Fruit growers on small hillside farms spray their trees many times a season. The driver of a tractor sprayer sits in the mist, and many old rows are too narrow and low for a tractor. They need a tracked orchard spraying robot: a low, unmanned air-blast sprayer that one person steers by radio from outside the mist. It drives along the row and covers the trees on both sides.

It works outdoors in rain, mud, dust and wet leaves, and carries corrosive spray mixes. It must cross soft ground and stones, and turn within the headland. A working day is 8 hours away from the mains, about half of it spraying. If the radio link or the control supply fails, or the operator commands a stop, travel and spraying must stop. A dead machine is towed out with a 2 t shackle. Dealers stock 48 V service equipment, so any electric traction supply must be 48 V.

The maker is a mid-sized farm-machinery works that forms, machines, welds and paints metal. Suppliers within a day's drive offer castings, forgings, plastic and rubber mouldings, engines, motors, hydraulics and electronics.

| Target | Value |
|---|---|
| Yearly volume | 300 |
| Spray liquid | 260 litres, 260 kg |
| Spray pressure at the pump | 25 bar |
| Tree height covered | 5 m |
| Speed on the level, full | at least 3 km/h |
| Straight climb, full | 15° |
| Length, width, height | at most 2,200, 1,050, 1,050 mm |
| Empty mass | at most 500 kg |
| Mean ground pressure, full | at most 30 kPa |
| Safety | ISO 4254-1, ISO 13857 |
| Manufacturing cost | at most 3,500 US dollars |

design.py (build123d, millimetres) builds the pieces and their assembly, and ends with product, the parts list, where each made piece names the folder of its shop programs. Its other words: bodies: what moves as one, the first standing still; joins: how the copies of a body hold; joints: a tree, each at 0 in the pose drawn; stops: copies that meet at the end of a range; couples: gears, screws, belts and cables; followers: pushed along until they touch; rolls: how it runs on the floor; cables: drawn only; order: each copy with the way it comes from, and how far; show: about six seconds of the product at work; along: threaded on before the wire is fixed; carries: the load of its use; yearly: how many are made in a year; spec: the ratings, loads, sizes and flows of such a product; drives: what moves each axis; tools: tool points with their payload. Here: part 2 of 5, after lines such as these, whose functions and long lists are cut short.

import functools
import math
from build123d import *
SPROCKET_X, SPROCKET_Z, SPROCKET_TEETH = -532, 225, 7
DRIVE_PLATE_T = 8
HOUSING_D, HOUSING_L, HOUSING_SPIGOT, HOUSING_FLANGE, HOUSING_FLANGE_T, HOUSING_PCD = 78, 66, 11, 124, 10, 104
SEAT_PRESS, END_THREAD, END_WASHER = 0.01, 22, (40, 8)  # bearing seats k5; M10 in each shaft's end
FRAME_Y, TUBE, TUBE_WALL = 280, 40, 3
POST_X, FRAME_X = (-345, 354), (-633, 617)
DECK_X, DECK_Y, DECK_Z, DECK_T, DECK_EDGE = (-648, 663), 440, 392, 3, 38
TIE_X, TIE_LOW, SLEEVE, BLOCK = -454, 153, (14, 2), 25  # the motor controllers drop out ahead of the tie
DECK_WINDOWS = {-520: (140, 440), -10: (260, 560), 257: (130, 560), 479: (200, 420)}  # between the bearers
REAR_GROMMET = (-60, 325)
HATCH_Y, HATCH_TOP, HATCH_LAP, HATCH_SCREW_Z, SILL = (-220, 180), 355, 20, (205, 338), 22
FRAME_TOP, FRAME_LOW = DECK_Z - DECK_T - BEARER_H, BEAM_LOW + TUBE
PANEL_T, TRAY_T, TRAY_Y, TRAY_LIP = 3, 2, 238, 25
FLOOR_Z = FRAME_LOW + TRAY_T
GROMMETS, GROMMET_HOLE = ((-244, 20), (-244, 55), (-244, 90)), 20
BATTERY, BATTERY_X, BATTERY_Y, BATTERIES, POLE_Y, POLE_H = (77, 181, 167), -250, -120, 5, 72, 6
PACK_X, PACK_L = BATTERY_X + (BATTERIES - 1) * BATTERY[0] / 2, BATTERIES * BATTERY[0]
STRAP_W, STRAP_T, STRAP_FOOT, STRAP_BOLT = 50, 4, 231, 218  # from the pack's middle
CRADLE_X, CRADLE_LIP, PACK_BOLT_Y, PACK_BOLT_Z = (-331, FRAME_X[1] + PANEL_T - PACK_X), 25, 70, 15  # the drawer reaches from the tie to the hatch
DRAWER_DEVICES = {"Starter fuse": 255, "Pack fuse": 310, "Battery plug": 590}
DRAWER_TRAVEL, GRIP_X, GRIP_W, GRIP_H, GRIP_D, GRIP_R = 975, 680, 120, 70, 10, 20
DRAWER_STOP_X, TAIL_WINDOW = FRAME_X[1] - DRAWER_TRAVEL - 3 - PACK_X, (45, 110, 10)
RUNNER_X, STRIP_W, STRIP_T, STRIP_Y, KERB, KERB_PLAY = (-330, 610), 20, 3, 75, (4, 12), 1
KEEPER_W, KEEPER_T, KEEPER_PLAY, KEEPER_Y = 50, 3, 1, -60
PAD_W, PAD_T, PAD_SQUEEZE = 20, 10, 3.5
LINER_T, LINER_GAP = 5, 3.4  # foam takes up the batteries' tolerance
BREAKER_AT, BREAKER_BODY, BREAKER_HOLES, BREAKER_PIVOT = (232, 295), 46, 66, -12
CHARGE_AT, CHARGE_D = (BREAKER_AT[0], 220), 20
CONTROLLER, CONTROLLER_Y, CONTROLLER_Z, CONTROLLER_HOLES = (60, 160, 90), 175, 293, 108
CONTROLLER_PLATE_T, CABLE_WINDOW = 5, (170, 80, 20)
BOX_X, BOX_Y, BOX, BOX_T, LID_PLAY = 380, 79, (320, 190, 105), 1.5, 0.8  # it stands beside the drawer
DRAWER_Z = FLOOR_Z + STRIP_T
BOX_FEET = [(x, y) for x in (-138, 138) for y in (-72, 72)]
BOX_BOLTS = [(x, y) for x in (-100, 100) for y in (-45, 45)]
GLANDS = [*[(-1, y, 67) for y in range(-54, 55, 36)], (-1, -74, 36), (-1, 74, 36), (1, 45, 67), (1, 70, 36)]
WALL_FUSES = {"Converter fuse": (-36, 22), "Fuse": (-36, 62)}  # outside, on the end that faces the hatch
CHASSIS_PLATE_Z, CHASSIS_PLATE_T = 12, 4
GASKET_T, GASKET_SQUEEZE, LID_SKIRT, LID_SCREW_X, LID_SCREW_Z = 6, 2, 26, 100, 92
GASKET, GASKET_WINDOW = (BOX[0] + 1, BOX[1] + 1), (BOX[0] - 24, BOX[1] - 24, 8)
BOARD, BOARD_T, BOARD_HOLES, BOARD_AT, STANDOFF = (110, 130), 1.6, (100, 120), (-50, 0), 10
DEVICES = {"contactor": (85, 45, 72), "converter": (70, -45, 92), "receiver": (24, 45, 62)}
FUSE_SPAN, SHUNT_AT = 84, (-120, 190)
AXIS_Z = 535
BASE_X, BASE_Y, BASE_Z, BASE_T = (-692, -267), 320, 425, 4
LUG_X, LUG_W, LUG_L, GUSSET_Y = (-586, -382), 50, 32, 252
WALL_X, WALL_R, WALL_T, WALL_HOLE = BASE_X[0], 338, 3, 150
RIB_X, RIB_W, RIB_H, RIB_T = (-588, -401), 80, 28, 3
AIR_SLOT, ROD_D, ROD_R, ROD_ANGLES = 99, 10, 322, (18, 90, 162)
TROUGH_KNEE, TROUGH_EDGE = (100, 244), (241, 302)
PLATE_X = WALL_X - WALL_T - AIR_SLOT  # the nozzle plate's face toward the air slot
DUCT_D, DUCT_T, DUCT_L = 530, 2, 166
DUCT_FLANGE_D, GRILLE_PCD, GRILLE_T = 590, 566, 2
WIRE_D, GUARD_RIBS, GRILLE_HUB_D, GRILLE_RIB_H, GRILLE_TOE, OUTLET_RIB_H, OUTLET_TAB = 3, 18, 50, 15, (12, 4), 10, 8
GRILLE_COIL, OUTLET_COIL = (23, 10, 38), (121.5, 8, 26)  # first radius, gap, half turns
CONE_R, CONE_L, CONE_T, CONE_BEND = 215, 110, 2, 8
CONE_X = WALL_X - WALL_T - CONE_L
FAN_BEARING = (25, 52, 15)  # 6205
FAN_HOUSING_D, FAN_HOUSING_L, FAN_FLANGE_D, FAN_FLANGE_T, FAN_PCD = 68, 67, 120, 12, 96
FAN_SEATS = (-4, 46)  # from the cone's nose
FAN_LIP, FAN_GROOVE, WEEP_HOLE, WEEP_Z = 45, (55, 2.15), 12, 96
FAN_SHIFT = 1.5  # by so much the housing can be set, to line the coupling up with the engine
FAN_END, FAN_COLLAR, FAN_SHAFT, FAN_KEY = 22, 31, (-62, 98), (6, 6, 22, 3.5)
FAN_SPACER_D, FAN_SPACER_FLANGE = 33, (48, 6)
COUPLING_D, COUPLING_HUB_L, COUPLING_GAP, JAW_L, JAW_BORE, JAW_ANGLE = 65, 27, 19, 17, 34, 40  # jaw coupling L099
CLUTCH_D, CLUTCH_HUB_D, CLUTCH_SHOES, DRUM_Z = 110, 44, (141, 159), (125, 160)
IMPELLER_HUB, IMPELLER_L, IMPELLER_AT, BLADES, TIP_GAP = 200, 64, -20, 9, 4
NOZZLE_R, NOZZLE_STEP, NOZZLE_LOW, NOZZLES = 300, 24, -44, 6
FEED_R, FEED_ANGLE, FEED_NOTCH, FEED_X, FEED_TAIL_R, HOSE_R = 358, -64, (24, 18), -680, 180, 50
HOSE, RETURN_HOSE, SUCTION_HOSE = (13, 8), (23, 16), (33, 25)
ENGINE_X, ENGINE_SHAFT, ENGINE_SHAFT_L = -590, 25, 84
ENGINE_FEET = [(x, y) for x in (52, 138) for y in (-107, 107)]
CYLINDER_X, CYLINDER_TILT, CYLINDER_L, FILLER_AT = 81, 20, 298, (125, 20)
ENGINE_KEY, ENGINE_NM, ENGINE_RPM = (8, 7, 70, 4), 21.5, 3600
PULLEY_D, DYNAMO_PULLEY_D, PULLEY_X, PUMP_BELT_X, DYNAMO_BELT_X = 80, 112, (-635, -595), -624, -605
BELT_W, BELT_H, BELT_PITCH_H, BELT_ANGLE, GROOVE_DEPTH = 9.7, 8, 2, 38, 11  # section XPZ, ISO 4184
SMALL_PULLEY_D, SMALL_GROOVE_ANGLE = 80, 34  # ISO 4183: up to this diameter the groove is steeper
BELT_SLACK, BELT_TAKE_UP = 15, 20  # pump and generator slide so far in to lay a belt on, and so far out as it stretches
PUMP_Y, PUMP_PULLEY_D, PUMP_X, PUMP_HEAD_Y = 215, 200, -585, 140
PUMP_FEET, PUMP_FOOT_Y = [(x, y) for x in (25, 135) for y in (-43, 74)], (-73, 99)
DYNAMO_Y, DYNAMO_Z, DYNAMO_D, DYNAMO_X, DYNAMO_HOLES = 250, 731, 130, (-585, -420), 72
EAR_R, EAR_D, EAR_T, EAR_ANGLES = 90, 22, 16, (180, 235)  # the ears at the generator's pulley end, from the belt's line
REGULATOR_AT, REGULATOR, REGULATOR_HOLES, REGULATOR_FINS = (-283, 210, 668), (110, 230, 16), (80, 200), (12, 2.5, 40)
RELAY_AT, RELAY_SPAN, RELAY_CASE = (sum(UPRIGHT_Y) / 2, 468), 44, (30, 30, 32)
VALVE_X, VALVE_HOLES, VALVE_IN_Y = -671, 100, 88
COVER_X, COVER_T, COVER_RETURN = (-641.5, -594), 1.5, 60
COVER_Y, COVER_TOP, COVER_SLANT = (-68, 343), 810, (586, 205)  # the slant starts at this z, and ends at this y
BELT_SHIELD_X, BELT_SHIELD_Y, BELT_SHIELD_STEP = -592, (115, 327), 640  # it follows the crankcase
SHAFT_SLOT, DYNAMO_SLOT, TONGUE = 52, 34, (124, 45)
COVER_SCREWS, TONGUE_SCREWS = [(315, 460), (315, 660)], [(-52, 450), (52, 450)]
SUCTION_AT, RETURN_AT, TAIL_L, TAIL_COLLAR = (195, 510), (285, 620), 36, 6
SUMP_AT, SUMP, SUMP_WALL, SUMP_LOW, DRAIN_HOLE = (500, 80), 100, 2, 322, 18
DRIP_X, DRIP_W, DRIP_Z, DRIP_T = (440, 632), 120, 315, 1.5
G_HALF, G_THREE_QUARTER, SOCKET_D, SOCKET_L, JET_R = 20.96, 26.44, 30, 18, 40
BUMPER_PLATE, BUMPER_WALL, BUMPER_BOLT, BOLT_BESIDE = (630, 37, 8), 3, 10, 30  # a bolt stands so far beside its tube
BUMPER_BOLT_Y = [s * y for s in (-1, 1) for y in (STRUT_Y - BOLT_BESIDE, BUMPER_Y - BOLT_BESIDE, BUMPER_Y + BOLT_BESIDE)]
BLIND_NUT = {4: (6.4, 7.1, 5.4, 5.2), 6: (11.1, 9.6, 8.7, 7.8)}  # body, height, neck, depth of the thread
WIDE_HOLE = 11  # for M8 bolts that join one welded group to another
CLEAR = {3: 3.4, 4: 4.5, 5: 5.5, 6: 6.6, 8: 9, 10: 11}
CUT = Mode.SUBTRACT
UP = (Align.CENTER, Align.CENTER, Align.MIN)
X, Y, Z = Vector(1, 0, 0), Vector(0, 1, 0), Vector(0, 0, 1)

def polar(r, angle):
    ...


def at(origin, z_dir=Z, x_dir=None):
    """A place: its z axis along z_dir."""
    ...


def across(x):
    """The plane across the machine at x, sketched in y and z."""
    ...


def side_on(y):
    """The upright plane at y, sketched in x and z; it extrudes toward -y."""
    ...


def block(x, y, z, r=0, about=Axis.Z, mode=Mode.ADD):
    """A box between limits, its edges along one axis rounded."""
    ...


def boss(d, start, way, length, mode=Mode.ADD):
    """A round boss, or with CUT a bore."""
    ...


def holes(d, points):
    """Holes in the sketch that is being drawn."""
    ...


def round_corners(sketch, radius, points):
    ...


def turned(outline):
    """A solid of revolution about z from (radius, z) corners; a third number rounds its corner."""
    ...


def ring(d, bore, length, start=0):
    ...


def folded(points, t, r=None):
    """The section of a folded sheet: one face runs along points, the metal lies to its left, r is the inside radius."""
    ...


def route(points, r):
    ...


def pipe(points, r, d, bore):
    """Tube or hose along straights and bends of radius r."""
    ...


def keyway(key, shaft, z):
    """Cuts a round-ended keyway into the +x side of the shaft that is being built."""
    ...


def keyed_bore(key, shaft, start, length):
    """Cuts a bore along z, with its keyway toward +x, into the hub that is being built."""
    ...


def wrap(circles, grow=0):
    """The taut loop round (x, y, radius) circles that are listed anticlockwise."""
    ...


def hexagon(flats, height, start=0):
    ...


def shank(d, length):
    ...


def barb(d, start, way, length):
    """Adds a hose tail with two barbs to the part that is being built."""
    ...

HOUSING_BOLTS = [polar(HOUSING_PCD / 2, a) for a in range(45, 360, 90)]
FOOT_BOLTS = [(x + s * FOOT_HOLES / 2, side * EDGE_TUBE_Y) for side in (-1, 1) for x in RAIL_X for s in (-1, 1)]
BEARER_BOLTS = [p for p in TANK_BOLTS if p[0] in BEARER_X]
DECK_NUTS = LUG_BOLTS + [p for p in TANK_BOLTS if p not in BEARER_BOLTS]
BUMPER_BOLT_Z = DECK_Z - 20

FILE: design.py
def make_drive_plate():
    back, front, top, low = FRAME_X[0] - SPROCKET_X, POST_X[0] - TUBE / 2 - SPROCKET_X, FRAME_TOP - SPROCKET_Z, TIE_LOW - SPROCKET_Z
    step = CONTROLLER_Z - CONTROLLER[2] / 2 - 5 - SPROCKET_Z
    with BuildPart() as plate:
        with BuildSketch() as outline:
            Polygon((back, top), (back, -45), (back + 40, low), (102, low), (122, FRAME_LOW - SPROCKET_Z),
                    (front, FRAME_LOW - SPROCKET_Z), (front, step), (85, step), (85, top), align=None)
            round_corners(outline, 10, [(85, step), (back, -45), (back + 40, low)])
            with Locations((-15, 97)):
                RectangleRounded(130, 34, 8, mode=CUT)
            holes(HOUSING_D + 0.6, [(0, 0)])  # the housing's spigot passes through, and pilots in the reducer
            holes(CLEAR[8], HOUSING_BOLTS)
        extrude(amount=DRIVE_PLATE_T)
    return plate.part


def make_rear_panel():
    with BuildPart() as panel:
        with BuildSketch():
            Rectangle(2 * FRAME_Y, FRAME_TOP - FRAME_LOW, align=(Align.CENTER, Align.MIN))
            holes(GROMMET_HOLE, [(REAR_GROMMET[0], REAR_GROMMET[1] - FRAME_LOW)])  # for the valves' leads
        extrude(amount=PANEL_T)
    return panel.part


HATCH_SCREWS = [(y, z) for y in (HATCH_Y[0] - 10, HATCH_Y[1] + 10) for z in HATCH_SCREW_Z]
PACK_BOLTS = [(BATTERY_Y + s * PACK_BOLT_Y, DRAWER_Z + PACK_BOLT_Z) for s in (-1, 1)]
BREAKER_SCREWS = [(BREAKER_AT[0], BREAKER_AT[1] + s * BREAKER_HOLES / 2) for s in (-1, 1)]


def make_front_panel():  # control box and battery pack slide out through its opening
    with BuildPart() as panel:
        with BuildSketch() as outline:
            with Locations((0, FRAME_TOP)):
                Rectangle(2 * FRAME_Y, FRAME_TOP - FLOOR_Z + SILL, align=(Align.CENTER, Align.MAX))
            fillet(outline.vertices().group_by(Axis.Y)[0], 10)
            with Locations((HATCH_Y[0], FLOOR_Z)):
                Rectangle(HATCH_Y[1] - HATCH_Y[0], FRAME_TOP, align=Align.MIN, mode=CUT)
            with Locations(BREAKER_AT):
                Rectangle(BREAKER_BODY + 1, BREAKER_BODY + 1, mode=CUT)
            holes(CLEAR[6], HATCH_SCREWS)
            holes(CHARGE_D + 0.4, [CHARGE_AT])
            holes(CLEAR[5], BREAKER_SCREWS)
        extrude(amount=PANEL_T)
    return panel.part


def make_hatch():
    low = FLOOR_Z - HATCH_LAP / 2
    with BuildPart() as hatch:
        with BuildSketch():
            with Locations((HATCH_Y[0] - HATCH_LAP, low)):
                RectangleRounded(HATCH_Y[1] - HATCH_Y[0] + 2 * HATCH_LAP, HATCH_TOP - low, 8, align=Align.MIN)
            holes(CLEAR[6] + 1, HATCH_SCREWS + PACK_BOLTS)
            with Locations((SUMP_AT[1], HATCH_TOP)):  # the drip pan and the tank's drain pass
                RectangleRounded(DRIP_W + 4, 2 * (HATCH_TOP - DRIP_Z + 2), 4, mode=CUT)
        extrude(amount=PANEL_T)
    return hatch.part


CONTROLLER_X = POST_X[0] - TUBE / 2 - CONTROLLER_PLATE_T
CONTROLLER_SCREWS = [(side * CONTROLLER_Y, CONTROLLER_Z + s * CONTROLLER_HOLES / 2) for side in (-1, 1) for s in (-1, 1)]


def make_controller_plate():
    with BuildPart() as plate:
        with BuildSketch():
            with Locations((0, FRAME_TOP)):
                Rectangle(2 * (FRAME_Y - DRIVE_PLATE_T - 6), 130, align=(Align.CENTER, Align.MAX))
            with Locations((0, CONTROLLER_Z)):
                RectangleRounded(*CABLE_WINDOW, mode=CUT)
            holes(5, CONTROLLER_SCREWS)
        extrude(amount=CONTROLLER_PLATE_T)
    return plate.part


def make_edge_trim():  # round the cables' window
    length, width, r = CABLE_WINDOW
    with BuildPart() as trim:
        for outer, inner, lip, mode in ((6, -2, 1.5, Mode.ADD), (7, 0, 0, CUT)):
            with BuildSketch(Plane.XY.offset(-lip)):
                RectangleRounded(length + 2 * outer, width + 2 * outer, r + outer)
                RectangleRounded(length + 2 * inner, width + 2 * inner, r + inner, mode=CUT)
            extrude(amount=CONTROLLER_PLATE_T + 2 * lip, mode=mode)
    return trim.part


STRAP_BOLTS = [(s * STRAP_BOLT, 0) for s in (-1, 1)]
SHUNT_STUDS = [(SHUNT_AT[0] + s * FUSE_SPAN / 2, SHUNT_AT[1]) for s in (-1, 1)]


def make_tray():
    with BuildPart() as tray:
        with BuildSketch(across(POST_X[0] - TUBE / 2)):
            add(folded([(-TRAY_Y, TRAY_LIP), (-TRAY_Y, 0), (TRAY_Y, 0), (TRAY_Y, TRAY_LIP)], TRAY_T))
        extrude(amount=FRAME_X[1] - POST_X[0] + TUBE / 2)
        with Locations(*[(BOX_X + x, BOX_Y + y) for x, y in BOX_BOLTS]):
            Hole(CLEAR[6] / 2 + 0.5)
        with Locations(*SHUNT_STUDS):
            Hole(2)
        with Locations(*[(x, y) for x in (-170, 170) for y in (BATTERY_Y, 110)]):  # drains
            Hole(10)
    return tray.part


def pan(x, y, edge, t, ends=(0, 1)):
    """A sheet whose top lies on z = 0, its sides and the named ends folded down, the corners relieved."""
    notch = 2 * t + 1
    start, stop = (x[0] + notch * (0 in ends), x[1] - notch * (1 in ends))
    with BuildPart() as sheet:
        with BuildSketch(across(start)):
            add(folded([(y, -edge), (y, 0), (-y, 0), (-y, -edge)], t))
        extrude(amount=stop - start)
        with BuildSketch(side_on(y - notch)):
            add(folded([(x[1], -edge)] * (1 in ends) + [(x[1], 0), (x[0], 0)] + [(x[0], -edge)] * (0 in ends), t))
        extrude(amount=2 * (y - notch))
    return sheet.part


def make_deck():
    with BuildPart() as deck:
        add(pan(DECK_X, DECK_Y, DECK_EDGE, DECK_T))
        with BuildSketch():
            with Locations(*DECK_NUTS):
                Circle(CLEAR[8] / 2)
            with Locations(*FOOT_BOLTS, *BEARER_BOLTS):
                Circle(WIDE_HOLE / 2)
            with Locations(*GROMMETS):
                Circle(GROMMET_HOLE / 2)
            for x, size in DECK_WINDOWS.items():  # lightening holes under base and tank; the sump hangs through the front one
                with Locations((x, 0)):
                    RectangleRounded(*size, 30)
        extrude(amount=-DECK_T, mode=CUT)
        for x in (-141, 512):  # they drain the gap between skirt and edge tube
            boss(8, (x, -DECK_Y, -17), Y, 2 * DECK_Y, CUT)
        for y in BUMPER_BOLT_Y:
            boss(CLEAR[BUMPER_BOLT] + 2, (DECK_X[1], y, BUMPER_BOLT_Z - DECK_Z), -X, DECK_T, CUT)
    return deck.part


def grommet(t):
    r = GROMMET_HOLE / 2
    return turned([(r - 2.5, 2), (r + 2.5, 2, 0.8), (r + 2.5, 0), (r, 0), (r, -t), (r + 0.8, -t), (r + 0.8, -t - 1), (r - 1, -t - 4), (r - 2.5, -t - 4)])


# ---- Batteries and controls

def make_battery():
    w, length, h = BATTERY
    with BuildPart() as battery:
        block((-w / 2, w / 2), (-length / 2, length / 2), (0, h), 4)
        fillet(battery.edges().group_by(Axis.Z)[0], 3)
        with Locations((0, -POLE_Y, h), (0, POLE_Y, h)):  # terminals
            Cylinder(7, POLE_H, align=UP)
    return battery.part


FUSE_STUDS = [(x, s * FUSE_SPAN / 2) for x in DRAWER_DEVICES.values() for s in (-1, 1)]
CRADLE_Y = BATTERY[1] / 2 + LINER_GAP + TRAY_T
STRAP_H = BATTERY[2] + PAD_T - PAD_SQUEEZE


def make_battery_cradle():
    """The pack's drawer, bolted to the hatch. With all five batteries ahead of the deck, a bolt in its tail meets the front panel;
    the tail then lies on the sill, and the grip's end is set down on the ground.
    """
    with BuildPart() as cradle:
        add(pan(CRADLE_X, CRADLE_Y, CRADLE_LIP, TRAY_T).mirror(Plane.XY))
        with Locations(*STRAP_BOLTS):
            Hole(3)
        with Locations(*FUSE_STUDS):
            Hole(2)
        for s in (-1, 1):
            boss(CLEAR[6], (CRADLE_X[1], s * PACK_BOLT_Y, PACK_BOLT_Z), -X, TRAY_T, CUT)
        boss(CLEAR[6], (DRAWER_STOP_X, -CRADLE_Y, PACK_BOLT_Z), Y, TRAY_T, CUT)
        with BuildSketch(), Locations(((CRADLE_X[0] + DRAWER_STOP_X) / 2, 0)):  # mud falls through
            RectangleRounded(*TAIL_WINDOW)
        extrude(amount=TRAY_T, mode=CUT)
    return cradle.part


def grip_path():
    return [(0, -GRIP_W / 2, 0), (0, -GRIP_W / 2, GRIP_H), (0, GRIP_W / 2, GRIP_H), (0, GRIP_W / 2, 0)]


def make_drawer_grip():
    with BuildPart() as grip:
        with BuildSketch(Plane(grip_path()[0])):
            Circle(GRIP_D / 2)
        sweep(path=route(grip_path(), GRIP_R))
    return grip.part


def make_drawer_guide():
    with BuildPart() as bar:
        Box(*KERB, RUNNER_X[1] - RUNNER_X[0], align=UP)
    return bar.part


def make_drawer_keeper():
    """The drawer's rear lip slides under it."""
    under = STRIP_T + CRADLE_LIP + KEEPER_PLAY
    with BuildPart() as keeper:
        with BuildSketch(side_on(KEEPER_W / 2)):
            add(folded([(0, 0), (0, under), (18, under)], KEEPER_T))
        extrude(amount=KEEPER_W)
    return keeper.part


def make_battery_strap():
    leg = PACK_L / 2 + LINER_GAP
    with BuildPart() as strap:
        with BuildSketch(side_on(STRAP_W / 2)):
            add(folded([(-STRAP_FOOT, 0), (-leg, 0), (-leg, STRAP_H), (leg, STRAP_H), (leg, 0), (STRAP_FOOT, 0)], STRAP_T))
        extrude(amount=STRAP_W)
        with Locations(*STRAP_BOLTS):
            Hole(CLEAR[6] / 2)
    return strap.part


def plain_strip(length, width, t):
    with BuildPart() as strip:
        Box(length, width, t, align=UP)
    return strip.part


def make_controller():
    """Its back lies on z = 0, the fins run along x."""
    deep, length, h = CONTROLLER
    with BuildPart() as case:
        block((-length / 2, length / 2), (-h / 2, h / 2), (0, deep - 10), 4, Axis.X)
        block((-length / 2 - 3, length / 2 + 3), (-h / 2, h / 2), (deep - 16, deep - 10))  # the heat sink's flange
        with Locations((0, 0, 2)), GridLocations(length, 11, 2, 8):  # ribs of the end caps
            Box(3, 4, deep - 24, align=UP)
        with Locations((0, 0, deep - 10)), GridLocations(1, 11, 1, 8):
            Box(length, 3, 10, align=UP)
        block((-20, 20), (-62, 62), (0, 3), 5)
        with Locations((0, -CONTROLLER_HOLES / 2)):
            Hole(CLEAR[5] / 2)
        with BuildSketch(), Locations((0, CONTROLLER_HOLES / 2 + 10)):  # the upper ear is forked, and slides under a shoulder screw
            SlotCenterToCenter(20, CLEAR[6], rotation=90)
        extrude(amount=3, mode=CUT)
    return case.part


WALL_STUDS = [(y + s * FUSE_SPAN / 2, z) for y, z in WALL_FUSES.values() for s in (-1, 1)]


def make_control_box():
    (length, width, h), t = BOX, BOX_T
    with BuildPart() as box:
        add(pan((-length / 2, length / 2), width / 2, h, t).mirror(Plane.XY))
        for s in (-1, 1):  # the walls meet at the corners; seams and reliefs are welded shut before coating
            block(sorted((s * length / 2, s * (length / 2 - t))), (-width / 2 + t + 0.3, width / 2 - t - 0.3), (2 * t + 2, h))
            block((-length / 2 + t + 0.3, length / 2 - t - 0.3), sorted((s * width / 2, s * (width / 2 - t))), (2 * t + 2, h))
        with Locations(*BOX_BOLTS):
            Hole(BLIND_NUT[6][2] / 2)
        for end, y, z in GLANDS:
            boss(20.4, (end * length / 2, y, z), X * -end, t, CUT)
        for y, z in WALL_STUDS:
            boss(4, (length / 2, y, z), -X, t, CUT)
        for x in (-LID_SCREW_X, LID_SCREW_X):
            boss(BLIND_NUT[4][2], (x, -width / 2, LID_SCREW_Z), Y, width, CUT)
    return box.part


BOX_LID_Z = BOX[2] + GASKET_T - GASKET_SQUEEZE + BOX_T


def make_control_box_lid():
    """Its corners are open, so that the screws draw the long skirts in against the box."""
    length, width = BOX[0] / 2 + LID_PLAY + BOX_T, BOX[1] / 2 + LID_PLAY + BOX_T
    with BuildPart() as lid:
        add(pan((-length, length), width, LID_SKIRT, BOX_T))
        for x in (-LID_SCREW_X, LID_SCREW_X):
            boss(CLEAR[4], (x, -width, LID_SCREW_Z - BOX_LID_Z), Y, 2 * width, CUT)
    return lid.part


def make_control_box_gasket():
    with BuildPart() as gasket:
        with BuildSketch():
            Rectangle(*GASKET)
            RectangleRounded(*GASKET_WINDOW, mode=CUT)
        extrude(amount=GASKET_T)
    return gasket.part


BOARD_POSTS = [(BOARD_AT[0] + sx * BOARD_HOLES[0] / 2, BOARD_AT[1] + sy * BOARD_HOLES[1] / 2) for sx in (-1, 1) for sy in (-1, 1)]
FUSE_CASE, FUSE_POLES, FUSE_BLOCK_STUDS = (66, 34, 24), ((-22, 0), (22, 0)), ((-22, 0), (22, -9), (22, 9))
DEVICE_TURN = {"contactor": 0, "converter": 0, "receiver": 90}
DEVICE_SCREWS = [(x + s * polar(span / 2, DEVICE_TURN[name])[0], y + s * polar(span / 2, DEVICE_TURN[name])[1])
                 for name, (x, y, span) in DEVICES.items() for s in (-1, 1)]


def make_chassis_plate():
    with BuildPart() as plate:
        with BuildSketch():
            RectangleRounded(BOX[0] - 20, BOX[1] - 20, 6)
            holes(7, BOX_FEET)
            holes(4, DEVICE_SCREWS)
            holes(3, BOARD_POSTS)
        extrude(amount=CHASSIS_PLATE_T)
    return plate.part


def device(span, size, studs=()):
    """A bought case on a foot with two screw holes, and its terminal studs."""
    length, width, h = size
    with BuildPart() as case:
        block((-span / 2 - 6, span / 2 + 6), (-8, 8), (0, 3), 3)
        block((-length / 2, length / 2), (-width / 2, width / 2), (0, h), 4)
        for x, y in studs:
            boss(8, (x, y, h), Z, 10)
        with Locations((-span / 2, 0), (span / 2, 0)):
            Hole(CLEAR[4] / 2)
    return case.part


def make_breaker():
    half = BREAKER_BODY / 2
    with BuildPart() as case:
        block((-26, 26), (-41, 41), (0, 5), 5)
        block((-half, half), (-half, half), (-32, 0), 2)
        for y in (-12, 12):  # terminal studs
            boss(6, (0, y, -32), -Z, 16)
        with Locations((0, -BREAKER_HOLES / 2), (0, BREAKER_HOLES / 2)):
            Hole(CLEAR[5] / 2)
        boss(6.1, (0, BREAKER_PIVOT, 5), -Z, 5, CUT)
        boss(10.1, (0, BREAKER_PIVOT, 0), -Z, 3.1, CUT)
    return case.part


def make_breaker_lever():
    with BuildPart() as lever:
        add(turned([(0, -3), (5, -3), (5, 0), (3, 0), (3, 6), (0, 6)]))
        block((-5, 5), (-6, 32), (5, 14), 4)
    return lever.part


def make_control_board():
    with BuildPart() as board:
        with BuildSketch():
            RectangleRounded(*BOARD, 3)
            with GridLocations(*BOARD_HOLES, 2, 2):
                Circle(1.6, mode=CUT)
        extrude(amount=BOARD_T)
    return board.part


def make_standoff():
    with BuildPart() as standoff:
        with BuildSketch():
            RegularPolygon(2.75, 6, major_radius=False)
        extrude(amount=STANDOFF)
        add(shank(3, 6))
        boss(3, (0, 0, STANDOFF), -Z, 7, CUT)
    return standoff.part


def make_gland():
    with BuildPart() as gland:
        add(hexagon(25, 6.5))
        add(turned([(0, -8), (10, -8), (10, 0), (10.6, 0), (10.6, 10), (12.4, 10), (12.4, 21), (9, 27), (0, 27)]))
        Hole(6.5)
    return gland.part


def make_aerial():
    with BuildPart() as aerial:
        add(hexagon(10, 4))
        add(turned([(0, -9), (3.175, -9), (3.175, 4), (4.8, 4), (4.8, 18), (4, 22), (3.6, 42), (2, 44), (0, 44)]))
    return aerial.part


def make_charge_socket():  # with its cap on
    with BuildPart() as socket:
        add(turned([(0, -24), (7, -24), (7, -12), (CHARGE_D / 2, -12), (CHARGE_D / 2, 0), (14, 0), (14, 3), (12, 3), (12, 16, 2), (0, 16)]))
    return socket.part


def make_stop_body():
    with BuildPart() as body:
        boss(29.5, (0, 0, 0), Z, 11)
        boss(22, (0, 0, 0), -Z, 13)
        boss(18.3, (0, 0, 11), -Z, 7, CUT)
    return body.part


def make_stop_head():
    with BuildPart() as head:
        boss(40, (0, 0, 20), Z, 19)
        fillet(head.edges().group_by(Axis.Z)[-1], 9.5)
        boss(18, (0, 0, 10), Z, 12)
    return head.part


def make_stop_contacts():
    with BuildPart() as contacts:
        block((-14.5, 14.5), (-14.5, 14.5), (-19, -13), 2)
        block((-10, 10), (-19, 19), (-47, -19))
    return contacts.part

# ---- Spray base and fan housing; round pieces have their z along the fan's axis, x to the left and y up

def make_spray_base():
    with BuildPart() as base:
        add(pan(BASE_X, BASE_Y, BASE_Z - DECK_Z, BASE_T, ends=(1,)))
        with BuildSketch():
            with Locations(*[(ENGINE_X + x, y) for x, y in ENGINE_FEET]):
                Circle(CLEAR[10] / 2)
            with Locations(*[(PUMP_X + x, PUMP_Y + y) for x, y in PUMP_FEET]):
                Circle(CLEAR[8] / 2)
            with Locations((VALVE_X, -VALVE_HOLES / 2), (VALVE_X, VALVE_HOLES / 2)):
                Circle(CLEAR[6] / 2)
            with Locations((FEED_X, VALVE_IN_Y)):  # the valves' inlet stands through
                Circle(7)
        extrude(amount=-BASE_T, mode=CUT)
    return base.part


def make_base_rib():
    """A channel that the base closes to a box; one lies under each of the generator's two supports."""
    half = BASE_Y - BASE_T
    with BuildPart() as rib:
        with BuildSketch(side_on(half)):
            add(folded([(-RIB_W / 2, RIB_H), (-RIB_W / 2, 0), (RIB_W / 2, 0), (RIB_W / 2, RIB_H)], RIB_T))
        extrude(amount=2 * half)
        chamfer(rib.edges().filter_by(Axis.X).group_by(Axis.Z)[-1], BASE_T + 1)
        Hole(WEEP_HOLE / 2)
    return rib.part


def make_base_lug():
    with BuildPart() as lug:
        with BuildSketch(side_on(LUG_L / 2)):
            add(folded([(-LUG_W / 2, 25), (-LUG_W / 2, 0), (LUG_W / 2, 0), (LUG_W / 2, 25)], BASE_T))
        extrude(amount=LUG_L)
        with Locations((0, 2)):
            Hole(WIDE_HOLE / 2)
    return lug.part


def make_upper_gusset():
    with BuildPart() as gusset:
        with BuildSketch():
            Polygon((0, 0), (48, 0), (48, 4), (4, 87), (0, 87), align=None)
        extrude(amount=BASE_T)
    return gusset.part


def make_lower_gusset():
    with BuildPart() as gusset:
        with BuildSketch():
            Polygon((0, 0), (0, -104), (4, -104), (42, -32), (42, 0), align=None)
        extrude(amount=BASE_T)
    return gusset.part


ROD_PLACES = [polar(ROD_R, a) for a in ROD_ANGLES]
NOZZLE_ANGLES = [NOZZLE_LOW + k * NOZZLE_STEP for k in range(NOZZLES)]
GRILLE_BOLTS = [polar(GRILLE_PCD / 2, a) for a in range(30, 360, 60)]
FAN_BOLTS = [polar(FAN_PCD / 2, a) for a in range(45, 360, 90)]


def make_deflector_wall():
    with BuildPart() as wall:
        with BuildSketch():
            Circle(WALL_R)
            holes(WALL_HOLE, [(0, 0)])
            holes(ROD_D + 0.3, ROD_PLACES)
            for angle in (FEED_ANGLE, 180 - FEED_ANGLE):  # the feed hoses pass
                with Locations(polar(WALL_R, angle)):
                    SlotOverall(2 * FEED_NOTCH[1], FEED_NOTCH[0], rotation=angle, mode=CUT)
        extrude(amount=WALL_T)
    return wall.part


DUCT_BORE = DUCT_D - 2 * DUCT_T


def coil_radii(first, gap, halves):
    """A flat coil is a chain of half circles, each half a pitch wider than the last."""
    return [first + (k + 0.5) * (gap + WIRE_D) / 2 for k in range(halves)]


def wire_coil(first, gap, halves):
    x = first
    with BuildPart() as coil:
        with BuildLine() as path:
            for k, r in enumerate(coil_radii(first, gap, halves)):
                CenterArc((x - (-1) ** k * r, 0), r, 180 * (k % 2), 180)
                x -= (-1) ** k * 2 * r
        with BuildSketch(Plane((first, 0, 0), Z, Y)):
            Circle(WIRE_D / 2)
        sweep(path=path.wire())
    return coil.part


def make_outlet_guard():  # between the blades and a hand that turns the nozzles
    return wire_coil(*OUTLET_COIL)


def make_outlet_rib():
    """Sketched in radius and in distance from the cone's nose; it spans from the cone to a notch in the nozzle plate."""
    top, bore, nose = PLATE_X - CONE_X, DUCT_BORE / 2, CONE_R - CONE_L + CONE_T * math.sqrt(0.5)
    low = top - OUTLET_RIB_H
    with BuildPart() as rib:
        with BuildSketch():
            Polygon((nose + low + 3, low + 3), (nose + low + 6, low), (bore - 3, low), (bore, top - WALL_T),
                    (bore + OUTLET_TAB, top - WALL_T), (bore + OUTLET_TAB, top), (nose + top, top), align=None)
        extrude(amount=GRILLE_T)
    return rib.part


def make_nozzle_plate():
    with BuildPart() as plate:
        with BuildSketch():
            Circle(WALL_R)
            holes(DUCT_BORE, [(0, 0)])
            holes(ROD_D + 0.3, ROD_PLACES)
            holes(13.5, [polar(NOZZLE_R, b) for a in NOZZLE_ANGLES for b in (a, 180 - a)])  # G1/4 stems
            with PolarLocations(DUCT_BORE / 2, GUARD_RIBS):  # for the outlet guard's ribs
                Rectangle(2 * OUTLET_TAB, GRILLE_T + 0.2, mode=CUT)
        extrude(amount=WALL_T)
    return plate.part


def make_air_trough():
    """Shuts the air slot toward the ground, and turns that air out to both sides."""
    half = [TROUGH_EDGE, TROUGH_KNEE]
    with BuildPart() as trough:
        with BuildSketch(across(PLATE_X)):
            add(folded(half + [(-y, z) for y, z in half[::-1]], WALL_T))
        extrude(amount=AIR_SLOT)
        boss(WEEP_HOLE, (CONE_X + WEEP_Z, 0, TROUGH_KNEE[1]), -Z, WALL_T, CUT)  # drain
    return trough.part


def make_spacer_rod():
    with BuildPart() as rod:
        Cylinder(ROD_D / 2, AIR_SLOT + 2 * WALL_T, align=UP)
    return rod.part


def make_duct():
    return ring(DUCT_D, DUCT_BORE, DUCT_L)


def make_duct_flange():
    with BuildPart() as flange:
        with BuildSketch():
            Circle(DUCT_FLANGE_D / 2)
            holes(DUCT_D + 0.3, [(0, 0)])
            holes(CLEAR[6], GRILLE_BOLTS)
        extrude(amount=WALL_T)
    return flange.part


def make_grille():
    return wire_coil(*GRILLE_COIL)


def make_grille_rim():
    with BuildPart() as rim:
        with BuildSketch():
            Circle(DUCT_FLANGE_D / 2)
            holes(DUCT_BORE, [(0, 0)])
            holes(CLEAR[6], GRILLE_BOLTS)
        extrude(amount=GRILLE_T)
    return rim.part


def make_grille_rib():
    """Sketched in radius and in depth behind the wire; its toe lies on the rim, and its web reaches into the duct."""
    hub, bore, (toe, high) = GRILLE_HUB_D / 2, DUCT_BORE / 2, GRILLE_TOE
    with BuildPart() as rib:
        with BuildSketch():
            Polygon((hub, 0), (bore + toe, 0), (bore + toe, high), (bore - 0.5, high), (bore - 6, GRILLE_RIB_H), (hub, GRILLE_RIB_H), align=None)
        extrude(amount=GRILLE_T)
    return rib.part


def make_grille_hub():
    with BuildPart() as hub:
        Cylinder(GRILLE_HUB_D / 2, GRILLE_RIB_H, align=UP)
    return hub.part


def make_guide_cone():
    rim = CONE_T * math.sqrt(0.5)
    with BuildPart() as cone:
        with BuildSketch(Plane.XZ):
            add(folded([(FAN_HOUSING_D / 2 + FAN_SHIFT, 0), (CONE_R - CONE_L + rim, 0), (CONE_R, CONE_L - rim)], CONE_T, CONE_BEND))
        revolve(axis=Axis.Z)
        with Locations(*FAN_BOLTS):
            Hole(CLEAR[8] / 2)
        boss(WEEP_HOLE, (0, -CONE_R / 2, WEEP_Z), -Y, CONE_R, CUT)  # drain
    return cone.part


# ---- Fan shaft; z = 0 is the nose of the cone

FAN_CLIP_Z = FAN_SEATS[0] - 2
FAN_STEP_Z = FAN_SEATS[0] + 1  # the shaft steps down inside the bearing, so that the end bolt clamps hub, spacer and inner ring against the collar
COUPLING_AT = FAN_SHAFT[1] - COUPLING_HUB_L
SET_SCREW_Z = COUPLING_AT + COUPLING_HUB_L / 2
FAN_KEY_Z = ((FAN_SHAFT[0] + IMPELLER_AT) / 2, SET_SCREW_Z)


def make_fan_housing():
    r, seat, lip, (groove, width) = FAN_HOUSING_D / 2, FAN_BEARING[1] / 2, FAN_SEATS[1] + FAN_BEARING[2], FAN_GROOVE
    with BuildPart() as housing:  # the groove takes a DIN 472 circlip 52 x 2
        add(turned([(seat + 0.5, -FAN_FLANGE_T), (FAN_FLANGE_D / 2, -FAN_FLANGE_T),
                    (FAN_FLANGE_D / 2, 0), (r, 0), (r, FAN_HOUSING_L - 1), (r - 1, FAN_HOUSING_L),
                    (FAN_LIP / 2, FAN_HOUSING_L), (FAN_LIP / 2, lip), (seat, lip), (seat, FAN_SEATS[0]),
                    (groove / 2, FAN_SEATS[0]), (groove / 2, FAN_SEATS[0] - width),
                    (seat, FAN_SEATS[0] - width), (seat, 0.5 - FAN_FLANGE_T)]))
        with Locations(*FAN_BOLTS):
            Hole(4 + FAN_SHIFT)
    return housing.part


def fan_shaft_outline():
    seat, end, (first, last), collar = (FAN_BEARING[0] + SEAT_PRESS) / 2, FAN_END / 2 - 0.01, FAN_SHAFT, FAN_SEATS[0] + FAN_BEARING[2]
    return [(0, first), (end - 1, first), (end, first + 1), (end, FAN_STEP_Z),
            (seat - 0.4, FAN_STEP_Z), (seat, FAN_STEP_Z + 1), (seat, collar), (FAN_COLLAR / 2, collar),
            (FAN_COLLAR / 2, FAN_SEATS[1]), (seat, FAN_SEATS[1]), (seat, COUPLING_AT - 1),
            (seat - 0.4, COUPLING_AT), (end, COUPLING_AT), (end, last - 1), (end - 1, last), (0, last)]


def make_fan_shaft():
    with BuildPart() as shaft:
        add(turned(fan_shaft_outline()))
        for z in FAN_KEY_Z:
            keyway(FAN_KEY, FAN_END, z)
        boss(10, (0, 0, FAN_SHAFT[0]), Z, END_THREAD, CUT)
    return shaft.part


def fan_spacer_outline():
    (flange, t), r, length = FAN_SPACER_FLANGE, FAN_SPACER_D / 2, FAN_SEATS[0] - IMPELLER_AT
    return [(r - 0.5, length), (r, length - 0.5), (r, t + 2), (r + 2, t), (flange / 2 - 0.5, t), (flange / 2, t - 0.5), (flange / 2, 0)]


def make_fan_spacer():
    """Its flange spreads the end bolt's 25 kN over the impeller's aluminium hub, at 18 MPa."""
    outline = fan_spacer_outline()
    return turned([(FAN_END / 2, 0), (FAN_END / 2, outline[0][1]), *outline])


def make_impeller():
    """Nine twisted blades on a dished hub; it turns about -z and blows toward +z: 3.2 m3/s at 600 Pa, for 3.1 kW at 3600 rpm."""
    back, tip = FAN_SHAFT[0] - 1, DUCT_D / 2 - DUCT_T - TIP_GAP
    mid = IMPELLER_AT - IMPELLER_L / 2
    with BuildPart() as blade:
        for r, chord, pitch, t in ((IMPELLER_HUB / 2 - 12, 56, 36, 9), (180, 54, 21, 6), (tip + 2, 48, 15, 4)):
            with BuildSketch(Plane((r, 0, mid), (0, *polar(1, pitch)), X)):
                Polygon((-chord / 2, -1), (-chord / 6, -t / 2), (chord / 2, -1), (chord / 2, 1), (-chord / 6, t / 2), (-chord / 2, 1), align=None)
        loft()
        boss(2 * tip, (0, 0, mid - 60), Z, 120, Mode.INTERSECT)
    with BuildPart() as impeller:
        add(turned([(0, back), (26, back), (26, mid - 4), (IMPELLER_HUB / 2 - 16, mid - 4),
                    (IMPELLER_HUB / 2 - 16, IMPELLER_AT - IMPELLER_L), (IMPELLER_HUB / 2 - 4, IMPELLER_AT - IMPELLER_L),
                    (IMPELLER_HUB / 2, IMPELLER_AT - IMPELLER_L + 4), (IMPELLER_HUB / 2, IMPELLER_AT), (IMPELLER_HUB / 2 - 16, IMPELLER_AT),
                    (IMPELLER_HUB / 2 - 16, mid + 4), (26, mid + 4), (26, IMPELLER_AT), (0, IMPELLER_AT)]))
        with PolarLocations(0, BLADES):
            add(blade.part)
        keyed_bore(FAN_KEY, FAN_END, back, IMPELLER_AT - back)
    return impeller.part


def jaws(start, first, length=JAW_L, mode=Mode.ADD):
    """Three jaws of the coupling, on the part that is being built."""
    with BuildSketch(Plane.XY.offset(start)) as sectors:
        with PolarLocations(0, 3, first):
            Polygon((0, 0), polar(COUPLING_D, -JAW_ANGLE / 2), polar(COUPLING_D, JAW_ANGLE / 2), align=None)
        Circle(COUPLING_D / 2, mode=Mode.INTERSECT)
        Circle(JAW_BORE / 2, mode=CUT)
    extrude(sectors.sketch, amount=length, dir=Z, mode=mode)


def make_coupling_hub():
    with BuildPart() as hub:
        boss(COUPLING_D, (0, 0, COUPLING_AT), Z, COUPLING_HUB_L)
        jaws(FAN_SHAFT[1], 0)
        keyed_bore(FAN_KEY, FAN_END, COUPLING_AT, COUPLING_HUB_L)
        boss(8, (0, 0, SET_SCREW_Z), -Y, COUPLING_D, CUT)
    return hub.part


def make_coupling_spider():
    with BuildPart() as spider:
        add(ring(COUPLING_D - 1, FAN_END + 2, COUPLING_GAP, FAN_SHAFT[1]))
        for first in (0, 60):
            jaws(FAN_SHAFT[1], first, COUPLING_GAP, CUT)
    return spider.part


def make_clutch_drum():
    """It runs on its own bearing on the shoes' hub, and so is always true to them; the bearing is drawn as a plain neck"""
    face, (web, mouth), r, neck = FAN_SHAFT[1] + COUPLING_GAP, DRUM_Z, CLUTCH_D / 2, CLUTCH_SHOES[0] - 0.2
    nose, bore = ENGINE_X - ENGINE_SHAFT_L - CONE_X - 0.7, CLUTCH_HUB_D / 2 + 0.03
    with BuildPart() as drum:
        add(turned([(16, face), (COUPLING_D / 2, face), (COUPLING_D / 2, web - 4), (r + 1, web), (r + 5, web + 4), (r + 5, mouth), (r, mouth),
                    (r, web + 4), (30, web + 2), (30, neck), (bore, neck), (bore, nose + 3.4), (bore + 2, nose + 3.4), (bore + 2, nose), (16, nose)]))
        jaws(face - JAW_L, 60)
    return drum.part


def make_clutch_shoes():
    start, end = ENGINE_X - ENGINE_SHAFT_L - CONE_X - 0.5, PULLEY_X[0] - CONE_X
    with BuildPart() as shoes:  # flung out against the drum, as at working speed; at idle their springs lift them off
        boss(CLUTCH_D, (0, 0, CLUTCH_SHOES[0]), Z, CLUTCH_SHOES[1] - CLUTCH_SHOES[0])
        with Locations((0, 0, start)), PolarLocations(45, 3, 60):
            Box(30, 8, end - start, align=UP, mode=CUT)
        boss(CLUTCH_HUB_D, (0, 0, start), Z, end - start)
        boss(CLUTCH_HUB_D + 4, (0, 0, start), Z, 3)  # keeps the drum's bearing on
        keyed_bore(ENGINE_KEY, ENGINE_SHAFT, start, end - start)
    return shoes.part


# ---- Belts; z is the machine's x

def pulley_rim(d, grooves):
    """Corners of the belt grooves in a rim of pitch diameter d, in rising z."""
    angle = SMALL_GROOVE_ANGLE if d <= SMALL_PULLEY_D else BELT_ANGLE
    top, floor = d / 2 + BELT_PITCH_H, BELT_W / 2 - GROOVE_DEPTH * math.tan(math.radians(angle / 2))
    return [p for z in grooves for p in ((top, z - BELT_W / 2), (top - GROOVE_DEPTH, z - floor), (top - GROOVE_DEPTH, z + floor), (top, z + BELT_W / 2))]


PULLEY_L = PULLEY_X[1] - PULLEY_X[0]
PULLEY_GROOVES = [(PULLEY_D, PUMP_BELT_X - PULLEY_X[0]), (DYNAMO_PULLEY_D, DYNAMO_BELT_X - PULLEY_X[0])]


def make_engine_pulley():
    """Two steps: the pump's belt bears 2.5 kW on the small one, the generator's 4.7 kW on the large one."""
    (small, large), step = [pulley_rim(d, [z]) for d, z in PULLEY_GROOVES], PULLEY_L / 2
    with BuildPart() as pulley:
        add(turned([(0, 0), (small[0][0], 0), *small, (small[0][0], step), (large[0][0], step), *large, (large[0][0], PULLEY_L), (0, PULLEY_L)]))
        keyed_bore(ENGINE_KEY, ENGINE_SHAFT, 0, PULLEY_L)
    return pulley.part


def v_belt(d1, d2, centres):
    low, up = BELT_W / 2 - BELT_H * math.tan(math.radians(BELT_ANGLE / 2)), BELT_PITCH_H
    loop = wrap([(0, 0, d1 / 2), (centres, 0, d2 / 2)])
    with BuildPart() as belt:
        with BuildSketch(Plane(loop @ 0, (loop % 0).cross(Z), loop % 0)):
            Polygon((up, -BELT_W / 2), (up, BELT_W / 2), (up - BELT_H, low), (up - BELT_H, -low), align=None)
        sweep(path=loop)
    return belt.part


# ---- Belt guard, sketched in the machine's y and z

DYNAMO_WAY = math.degrees(math.atan2(DYNAMO_Z - AXIS_Z, DYNAMO_Y))
DYNAMO_EARS = [polar(EAR_R, DYNAMO_WAY + a) for a in EAR_ANGLES]
SHIELD_FACE = BELT_SHIELD_X + BASE_T


def shaft_slot(place, angle, width=SHAFT_SLOT, back=BELT_SLACK):
    """Cuts a slot from a little behind a shaft's place out to the edge of the sketch that is being drawn."""
    with Locations(Vector(*place) + Vector(*polar(100 - back, angle))):
        SlotCenterToCenter(200, width, rotation=angle, mode=CUT)


def belt_slots(bolts, angle, mode=Mode.ADD):
    """Slots for M8 bolts that move along angle as a belt is tightened."""
    with Locations(*[Vector(*p) + Vector(*polar((BELT_TAKE_UP - BELT_SLACK) / 2, angle)) for p in bolts]):
        SlotCenterToCenter(BELT_SLACK + BELT_TAKE_UP, CLEAR[8], rotation=angle, mode=mode)


def make_belt_shield():
    """It also carries the generator's pulley end, and takes the belt's pull in its own plane."""
    (inner, outer), top = BELT_SHIELD_Y, COVER_TOP
    slope = (COVER_SLANT[1] - COVER_Y[0]) / (top - COVER_SLANT[0])
    tip = COVER_SLANT[1] - (top - BELT_SHIELD_STEP - 6) * slope
    with BuildPart() as shield:
        with BuildSketch() as outline:
            Polygon((inner, BASE_Z), (outer, BASE_Z), (outer, top), (COVER_SLANT[1], top), (tip, BELT_SHIELD_STEP + 6),
                    (tip, BELT_SHIELD_STEP), (inner, BELT_SHIELD_STEP), align=None)
            shaft_slot((PUMP_Y, AXIS_Z), 0)
            shaft_slot((DYNAMO_Y, DYNAMO_Z), DYNAMO_WAY, DYNAMO_SLOT)
            belt_slots([(DYNAMO_Y + y, DYNAMO_Z + z) for y, z in DYNAMO_EARS], DYNAMO_WAY, CUT)
            holes(CLEAR[6], COVER_SCREWS)
            fillet(outline.vertices().group_by(Axis.Y)[-1], 3)
        extrude(amount=BASE_T)
    return shield.part


def make_cover_tongue():  # shuts the cover's slot under the clutch
    with BuildPart() as tongue:
        with BuildSketch() as outline:
            with Locations((0, BASE_Z)):
                Rectangle(*TONGUE, align=(Align.CENTER, Align.MIN))
            fillet(outline.vertices().group_by(Axis.Y)[-1], 6)
            holes(CLEAR[6] + 1, TONGUE_SCREWS)
        extrude(amount=PANEL_T)
    return tongue.part


def make_belt_cover():
    """A back with four walls; the outer wall folds in again ahead of the shield, and shuts its two slots. z = 0 is the back's outer face."""
    t, low, deep, relief = COVER_T, BASE_Z + 2, COVER_X[1] - COVER_X[0], 2 * COVER_T + 1
    hook = SHIELD_FACE + t - COVER_X[0]
    right, left, top = COVER_Y[0] + relief, COVER_Y[1] - relief, COVER_TOP - relief
    corners = [Vector(p) for p in ((left, low), (left, top), (COVER_SLANT[1], top), (right, COVER_SLANT[0]), (right, low))]
    walls = [[(COVER_RETURN - relief, hook), (-relief, hook)]] + [[(-relief, deep)]] * 3
    with BuildPart() as cover:
        with BuildSketch():
            Polygon(*corners, align=None)
            shaft_slot((0, AXIS_Z), -90, back=0)
            holes(CLEAR[6], TONGUE_SCREWS)
        extrude(amount=t)
        for a, b, wall in zip(corners, corners[1:], walls):
            with BuildSketch(Plane(a, Z.cross(b - a), b - a)):
                add(folded([*wall, (-relief, 0), (0, 0)], t))
            extrude(amount=(b - a).length)
        for y, z in COVER_SCREWS:
            boss(CLEAR[6] + 1, (y, z, hook), -Z, t, CUT)
    return cover.part


# ---- Engine, bought; the origin is where the shaft leaves the crankcase

FOOT_Z = BASE_Z - AXIS_Z
OIL_FILLER = ((16, -90, -62), (0, -2, 1), 34)  # root, way and length of its neck
BARREL = Plane((CYLINDER_X, 0, -25), X, (0, *polar(1, 180 - CYLINDER_TILT)))
ROCKER_COVER = [(-33, 36), (0, 50), (31, 38), (58, -12), (30, -45), (-32, -45), (-58, -12)]


def make_engine_block():
    with BuildPart() as barrel:
        block((-38, 38), (-42, 50), (60, 225), 12)
        with Locations(*[(0, 4, z) for z in range(105, 225, 12)]):  # cooling fins
            Box(104, 112, 3)
        block((-48, 62), (-62, 60), (222, CYLINDER_L - 22), 10)
        block((-88, -40), (-42, 6), (232, CYLINDER_L - 34), 8)  # exhaust port
        block((-58, 58), (-48, 50), (CYLINDER_L - 24, CYLINDER_L), 18)
        for y in (14, 28):  # the exhaust's studs and nuts
            boss(7, (-48, y, CYLINDER_L - 34), -X, 42 - y)
            add(hexagon(12, 8, 28 - y).moved(at((-48, y, CYLINDER_L - 34), -X)))
    with BuildPart() as engine:
        block((31, 162), (-125, 125), (FOOT_Z, FOOT_Z + 16), 6)
        block((28, 150), (-88, 88), (FOOT_Z + 12, 88), 30, Axis.X)
        block((0, 28), (-95, 95), (FOOT_Z + 6, 92), 36, Axis.X)  # crankcase cover
        for y, z in ((-98, -88), (-100, -20), (-70, 88), (70, 88), (100, -20), (98, -88)):
            boss(18, (4, y, z), X, 36)
            boss(12, (4, y, z), -X, 6)
        for z in (-58, -42, -26):
            block((64, 126), (-96, -80), (z, z + 4))
        boss(26, *OIL_FILLER)
        boss(16, (96, -120, FOOT_Z + 9), -Y, 13)  # drain plug
        for x, way in ((31, -X), (162, X)):  # plugs at both ends of the foot
            boss(10, (x, -110, FOOT_Z + 9), way, 6)
            add(hexagon(12, 6, 6).moved(at((x, -110, FOOT_Z + 9), way)))
        add(barrel.part.moved(BARREL.location))
        with Locations(*[(x, y, FOOT_Z + 16) for x, y in ENGINE_FEET]):
            Hole(CLEAR[10] / 2, 16)
        boss(ENGINE_SHAFT + 5.1, (0, 0, 0), X, 60, CUT)
    return engine.part


def make_engine_rocker_cover():
    with BuildPart() as cover:
        for z, share in ((0, 1), (5, 1), (6, 0.84), (20, 0.78), (26, 0.6)):
            with BuildSketch(BARREL.offset(CYLINDER_L + z)) as outline:
                Polygon(*[(x * share, y * share) for x, y in ROCKER_COVER], align=None)
                fillet(outline.vertices(), 14 * share)
        loft(ruled=True)
        with Locations(BARREL.location * Pos(0, 6, CYLINDER_L + 26)):  # its bolt, on a pressed boss
            add(turned([(0, 0), (13, 0), (11, 2), (0, 2)]))
            add(hexagon(12, 6, 2))
    return cover.part


def make_engine_shroud():
    """The tin that leads the cooling air along the underside of the cylinder."""
    with BuildPart() as shroud:
        with BuildSketch(BARREL.offset(150)):
            add(folded([(-84, -46), (-48, -63), (57, -63), (57, -50)], 1))
        extrude(amount=70)
        with BuildSketch(BARREL.offset(220)):
            add(folded([(-84, -46), (-48, -63), (55, -63)], 1))
        extrude(amount=CYLINDER_L - 232)
    return shroud.part


def make_engine_covers():
    with BuildPart() as covers:
        boss(208, (150, 0, 0), X, 78)  # fan shroud
        block((150, 226), (-205, 0), (-72, 24), 25, Axis.X)
        boss(170, (228, 0, 0), X, 42)  # recoil starter
        with Locations(at((270, 0, 0), X)), PolarLocations(62, 18):
            Box(30, 7, 10, mode=CUT)
        block((236, 256), (-70, -52), (60, 118), 6)  # its grip
        block((150, 226), (-190, 60), (20, 140), 20, Axis.X)
        block((150, 248), (-305, -160), (138, 285), 18, Axis.Y)  # air cleaner
        block((214, 244), (-270, -190), (60, 140), 10)  # its elbow
        block((-16, 140), (-296, -165), (150, 280), 22, Axis.X)  # silencer in its shield
        port = BARREL.from_local_coords((-48, 23, 240))
        add(pipe([port, port - X * 32, port - X * 32 + Z * 80], 20, 30, 26))  # exhaust elbow and its flange
        boss(33, port, -X, 6)
        for x in (10, 62, 114):  # the shield's screws
            add(hexagon(10, 5, -1).moved(at((x, -268, 150), -Z)))
        block((-10, 134), (-297.5, -290), (174, 178))  # its seam
        block((130, 160), (-250, -180), (170, 250))
        add(turned([(0, 0), (31, 0), (28, 4), (25, 4), (23, 2), (21, 2), (20, 7), (0, 7)]).moved(at((20, -296, 212), -Y)))  # pressed rings
        boss(34, (20, -296, 212), -Y, 22)  # exhaust outlet
        boss(29, (20, -250, 212), -Y, 70, CUT)
        boss(64, (60, 118, 62), X, 110)  # starter motor
        block((160, 200), (60, 120), (30, 80))
        plug = [BARREL.from_local_coords(p) for p in ((46, 60, 262), (46, 72, 262), (76, 76, 250), (100, 60, 170))]
        boss(20, plug[0], BARREL.y_dir, 20)  # spark plug cap and its lead
        add(pipe(plug[1:], 15, 7, 1))
        for y, z in ((-205, -40), (-205, 0)):  # the shroud's screws
            add(hexagon(10, 8, -3).moved(at((214, y, z), -Y)))
        add(make_engine_block(), mode=CUT)
    return covers.part


def make_engine_carburettor():
    with BuildPart() as carburettor:
        boss(32, (143, -240, 82), X, 71)
        block((166, 210), (-262, -218), (64, 96), 6)
        boss(44, (188, -240, 64), -Z, 30)  # float bowl
        boss(14, (188, -240, 34), -Z, 10)
        boss(8, (176, -250, 96), Z, 18)
        boss(8, (200, -250, 96), Z, 12)  # choke shaft
        boss(10, (166, -262, 86), X, 44)  # stud and its boss
        boss(6, (148, -262, 86), X, 66)
        boss(8, (196, -258, 70), -Y, 9)  # idle screw
        boss(8, (188, -256, 40), -Y, 11)  # the bowl's drain screw
    return carburettor.part


def make_engine_tank():
    with BuildPart() as tank:
        block((5, 245), (-145, 150), (140, 290), 30)
        fillet(tank.edges().group_by(Axis.Z)[-1], 22)
        boss(66, (*FILLER_AT, 290), Z, 24)
    return tank.part


def make_engine_dipstick():
    with BuildPart() as dipstick:
        Cylinder(12, 8, align=UP)
        block((-11, 11), (-3, 3), (8, 22), 2, Axis.Y)
    return dipstick.part


def make_engine_shaft():
    with BuildPart() as shaft:  # along z, the keyway toward +x
        boss(ENGINE_SHAFT + 5, (0, 0, PULLEY_X[1] - ENGINE_X), Z, 60)
        boss(ENGINE_SHAFT - 0.02, (0, 0, 0), -Z, ENGINE_SHAFT_L)
        keyway(ENGINE_KEY, ENGINE_SHAFT, -ENGINE_SHAFT_L / 2 - 2)
        boss(8, (0, 0, -ENGINE_SHAFT_L), Z, 22, CUT)
    return shaft.part


# ---- Pump and generator, bought; each origin is where its shaft leaves the case

PUMP_L, PUMP_PORT_Z = 160, SUCTION_AT[1] - AXIS_Z
PRESSURE_PORT, RETURN_PORT = (10, PUMP_HEAD_Y + 12, 25), (PUMP_L - 10, PUMP_HEAD_Y, 25)
STRAINER_X, COCK_Y, COCK_D, COCK_STEM = 105, -57, 32, 12
BOWL = at((44, 0, 0), (0, *polar(1, -20)))  # it points out over the deck's edge, so that bowl and screen come off into free air
DYNAMO_L = DYNAMO_X[1] - DYNAMO_X[0]
DYNAMO_BOLTS, EAR_FACE = [(0, s * DYNAMO_HOLES / 2) for s in (-1, 1)], SHIELD_FACE - DYNAMO_X[0]


def make_pump_case():
    with BuildPart() as case:
        block((0, PUMP_L), (-48, 62), (-62, 62), 26, Axis.X)
        block((12, PUMP_L - 12), PUMP_FOOT_Y, (FOOT_Z, FOOT_Z + 10), 6)
        block((42, PUMP_L - 42), (-40, 55), (FOOT_Z + 10, -55))
        with Locations(*[at((x, 62, 0), Y) for x in (36, 80, 124)]):  # three plunger guides
            Cylinder(17, PUMP_HEAD_Y - 28 - 62, align=UP)
        boss(104, (-9, 0, 0), -X, 15)  # the clutch's coil
        boss(46, (0, 0, 0), -X, 9)
        boss(22, (80, 10, 62), Z, 10)  # oil cap
        with BuildSketch(Plane.XY.offset(FOOT_Z)):
            belt_slots(PUMP_FEET, -90)
        extrude(amount=10, mode=CUT)
        boss(20.1, (-30, 0, 0), X, 90, CUT)
    return case.part


def make_pump_head():
    """Brass head with its valves, air chamber, pressure regulator and gauge."""
    y = PUMP_HEAD_Y
    with BuildPart() as head:
        boss(52, (80, y, 30), Z, 110)  # air chamber
        fillet(head.edges().group_by(Axis.Z)[-1], 20)
        block((10, PUMP_L - 10), (y - 28, y + 28), (-48, 45), 10, Axis.X)
        boss(30, (28, y, 45), Z, 50)  # regulator
        boss(44, (28, y, 95), Z, 16)
        boss(12, (132, y, 45), Z, 30)  # gauge
        boss(50, (132, y - 8, 96), Y, 24)
        barb(HOSE[1], PRESSURE_PORT, -X, 22)
        barb(RETURN_HOSE[1], RETURN_PORT, X, 26)
        boss(G_THREE_QUARTER, (PUMP_L - 10, y, PUMP_PORT_Z), -X, 15, CUT)  # G3/4 inlet
        boss(19, (PUMP_L - 10, y, PUMP_PORT_Z), -X, 125, CUT)
        for x in (36, 80, 124):
            boss(12, (x, y, PUMP_PORT_Z), Z, 25 - PUMP_PORT_Z, CUT)
        boss(12, (24, y, 25), X, PUMP_L, CUT)
        boss(6, (-20, *PRESSURE_PORT[1:]), X, 54, CUT)
        boss(8, (29, y, 25), Y, 17, CUT)
    return head.part


def make_pump_pulley():
    """The clutch pulley on the pump's crankshaft; z = 0 is the belt's middle."""
    top = PUMP_PULLEY_D / 2 + BELT_PITCH_H
    with BuildPart() as pulley:
        add(turned([(0, -9), (52, -9), (52, -3), (top - 16, -3), (top - 16, -9), (top, -9), *pulley_rim(PUMP_PULLEY_D, [0]),
                    (top, 9), (top - 16, 9), (top - 16, 3), (52, 3), (52, 14), (10, 14), (10, 95), (0, 95)]))
    return pulley.part


def make_strainer():
    """Suction strainer with its shut-off cock; the origin is the pump's inlet."""
    with BuildPart() as strainer:
        boss(G_THREE_QUARTER, (-13, 0, 0), X, 14)
        boss(36, (0, 0, 0), X, STRAINER_X)
        add(turned([(0, -17), (32, -17, 12), (32, 26), (0, 26)]).moved(BOWL))
        boss(46, (STRAINER_X, 20, 0), -Y, 100)
        barb(SUCTION_HOSE[1], (STRAINER_X, -80, 0), -Y, 28)
        boss(19, (-13, 0, 0), X, STRAINER_X + 13, CUT)
        boss(20, (STRAINER_X, 12, 0), -Y, 122, CUT)
        add(turned([(0, -11), (24, -11), (24, 16), (28, 16), (28, 26), (0, 26)]).moved(BOWL), mode=CUT)
        with Locations((STRAINER_X, COCK_Y, 0)):
            Sphere(COCK_D / 2 + 0.05, mode=CUT)
        boss(COCK_STEM + 0.1, (STRAINER_X, COCK_Y, 0), Z, 30, CUT)
    return strainer.part


def make_strainer_bowl():  # screwed in by hand; its seal and screen are left out
    with BuildPart() as bowl:
        add(turned([(24, 17), (28, 17), (28, 26), (32, 26), (32, 34), (28, 34), (28, 80, 6), (0, 80), (0, 75), (24, 75)]))
        with Locations((0, 0, 34)), PolarLocations(29, 8):
            Box(6, 4, 36, align=UP)
    return bowl.part


def ball_cock(d, bore):
    """A ball with its stem and handle; bore and handle lie along y."""
    with BuildPart() as cock:
        Sphere(d / 2)
        boss(COCK_STEM, (0, 0, 0), Z, d / 2 + 10)
        block((-8, 8), (-30, 14), (d / 2 + 10, d / 2 + 22), 5)
        boss(bore, (0, -20, 0), Y, 40, CUT)
    return cock.part


def make_strainer_cock():
    return ball_cock(COCK_D, 19)


def make_dynamo():
    length = DYNAMO_L
    with BuildPart() as dynamo:
        boss(DYNAMO_D - 10, (0, 0, 0), Z, length)
        with Locations((0, 0, 0), (0, 0, length - 22)):
            Cylinder(DYNAMO_D / 2, 22, align=UP)
        with Locations((0, 0, 22)), PolarLocations(DYNAMO_D / 2 - 5, 18):
            Box(8, 4, length - 44, align=UP)
        for angle, ear in zip(EAR_ANGLES, DYNAMO_EARS):
            with Locations(Rot(0, 0, DYNAMO_WAY + angle)):
                Box(EAR_R, EAR_D - 2, EAR_FACE + EAR_T, align=(Align.MIN, Align.CENTER, Align.MIN))
            boss(EAR_D, (*ear, EAR_FACE), Z, EAR_T)
            boss(8, (*ear, EAR_FACE), Z, EAR_T, CUT)
        boss(20.1, (0, 0, 0), Z, 60, CUT)
        with Locations(*[(*p, length) for p in DYNAMO_BOLTS]):
            Hole(4, 18)
    return dynamo.part


def make_dynamo_pulley():
    top = DYNAMO_PULLEY_D / 2 + BELT_PITCH_H
    return turned([(0, -9), (top, -9), *pulley_rim(DYNAMO_PULLEY_D, [0]), (top, 9), (15, 9), (15, 19), (10, 19), (10, 75), (0, 75)])


REGULATOR_BOLTS = [(sx * REGULATOR_HOLES[0] / 2, sy * REGULATOR_HOLES[1] / 2) for sx in (-1, 1) for sy in (-1, 1)]
RELAY_SCREWS = [(RELAY_AT[0] + s * RELAY_SPAN / 2, RELAY_AT[1]) for s in (-1, 1)]
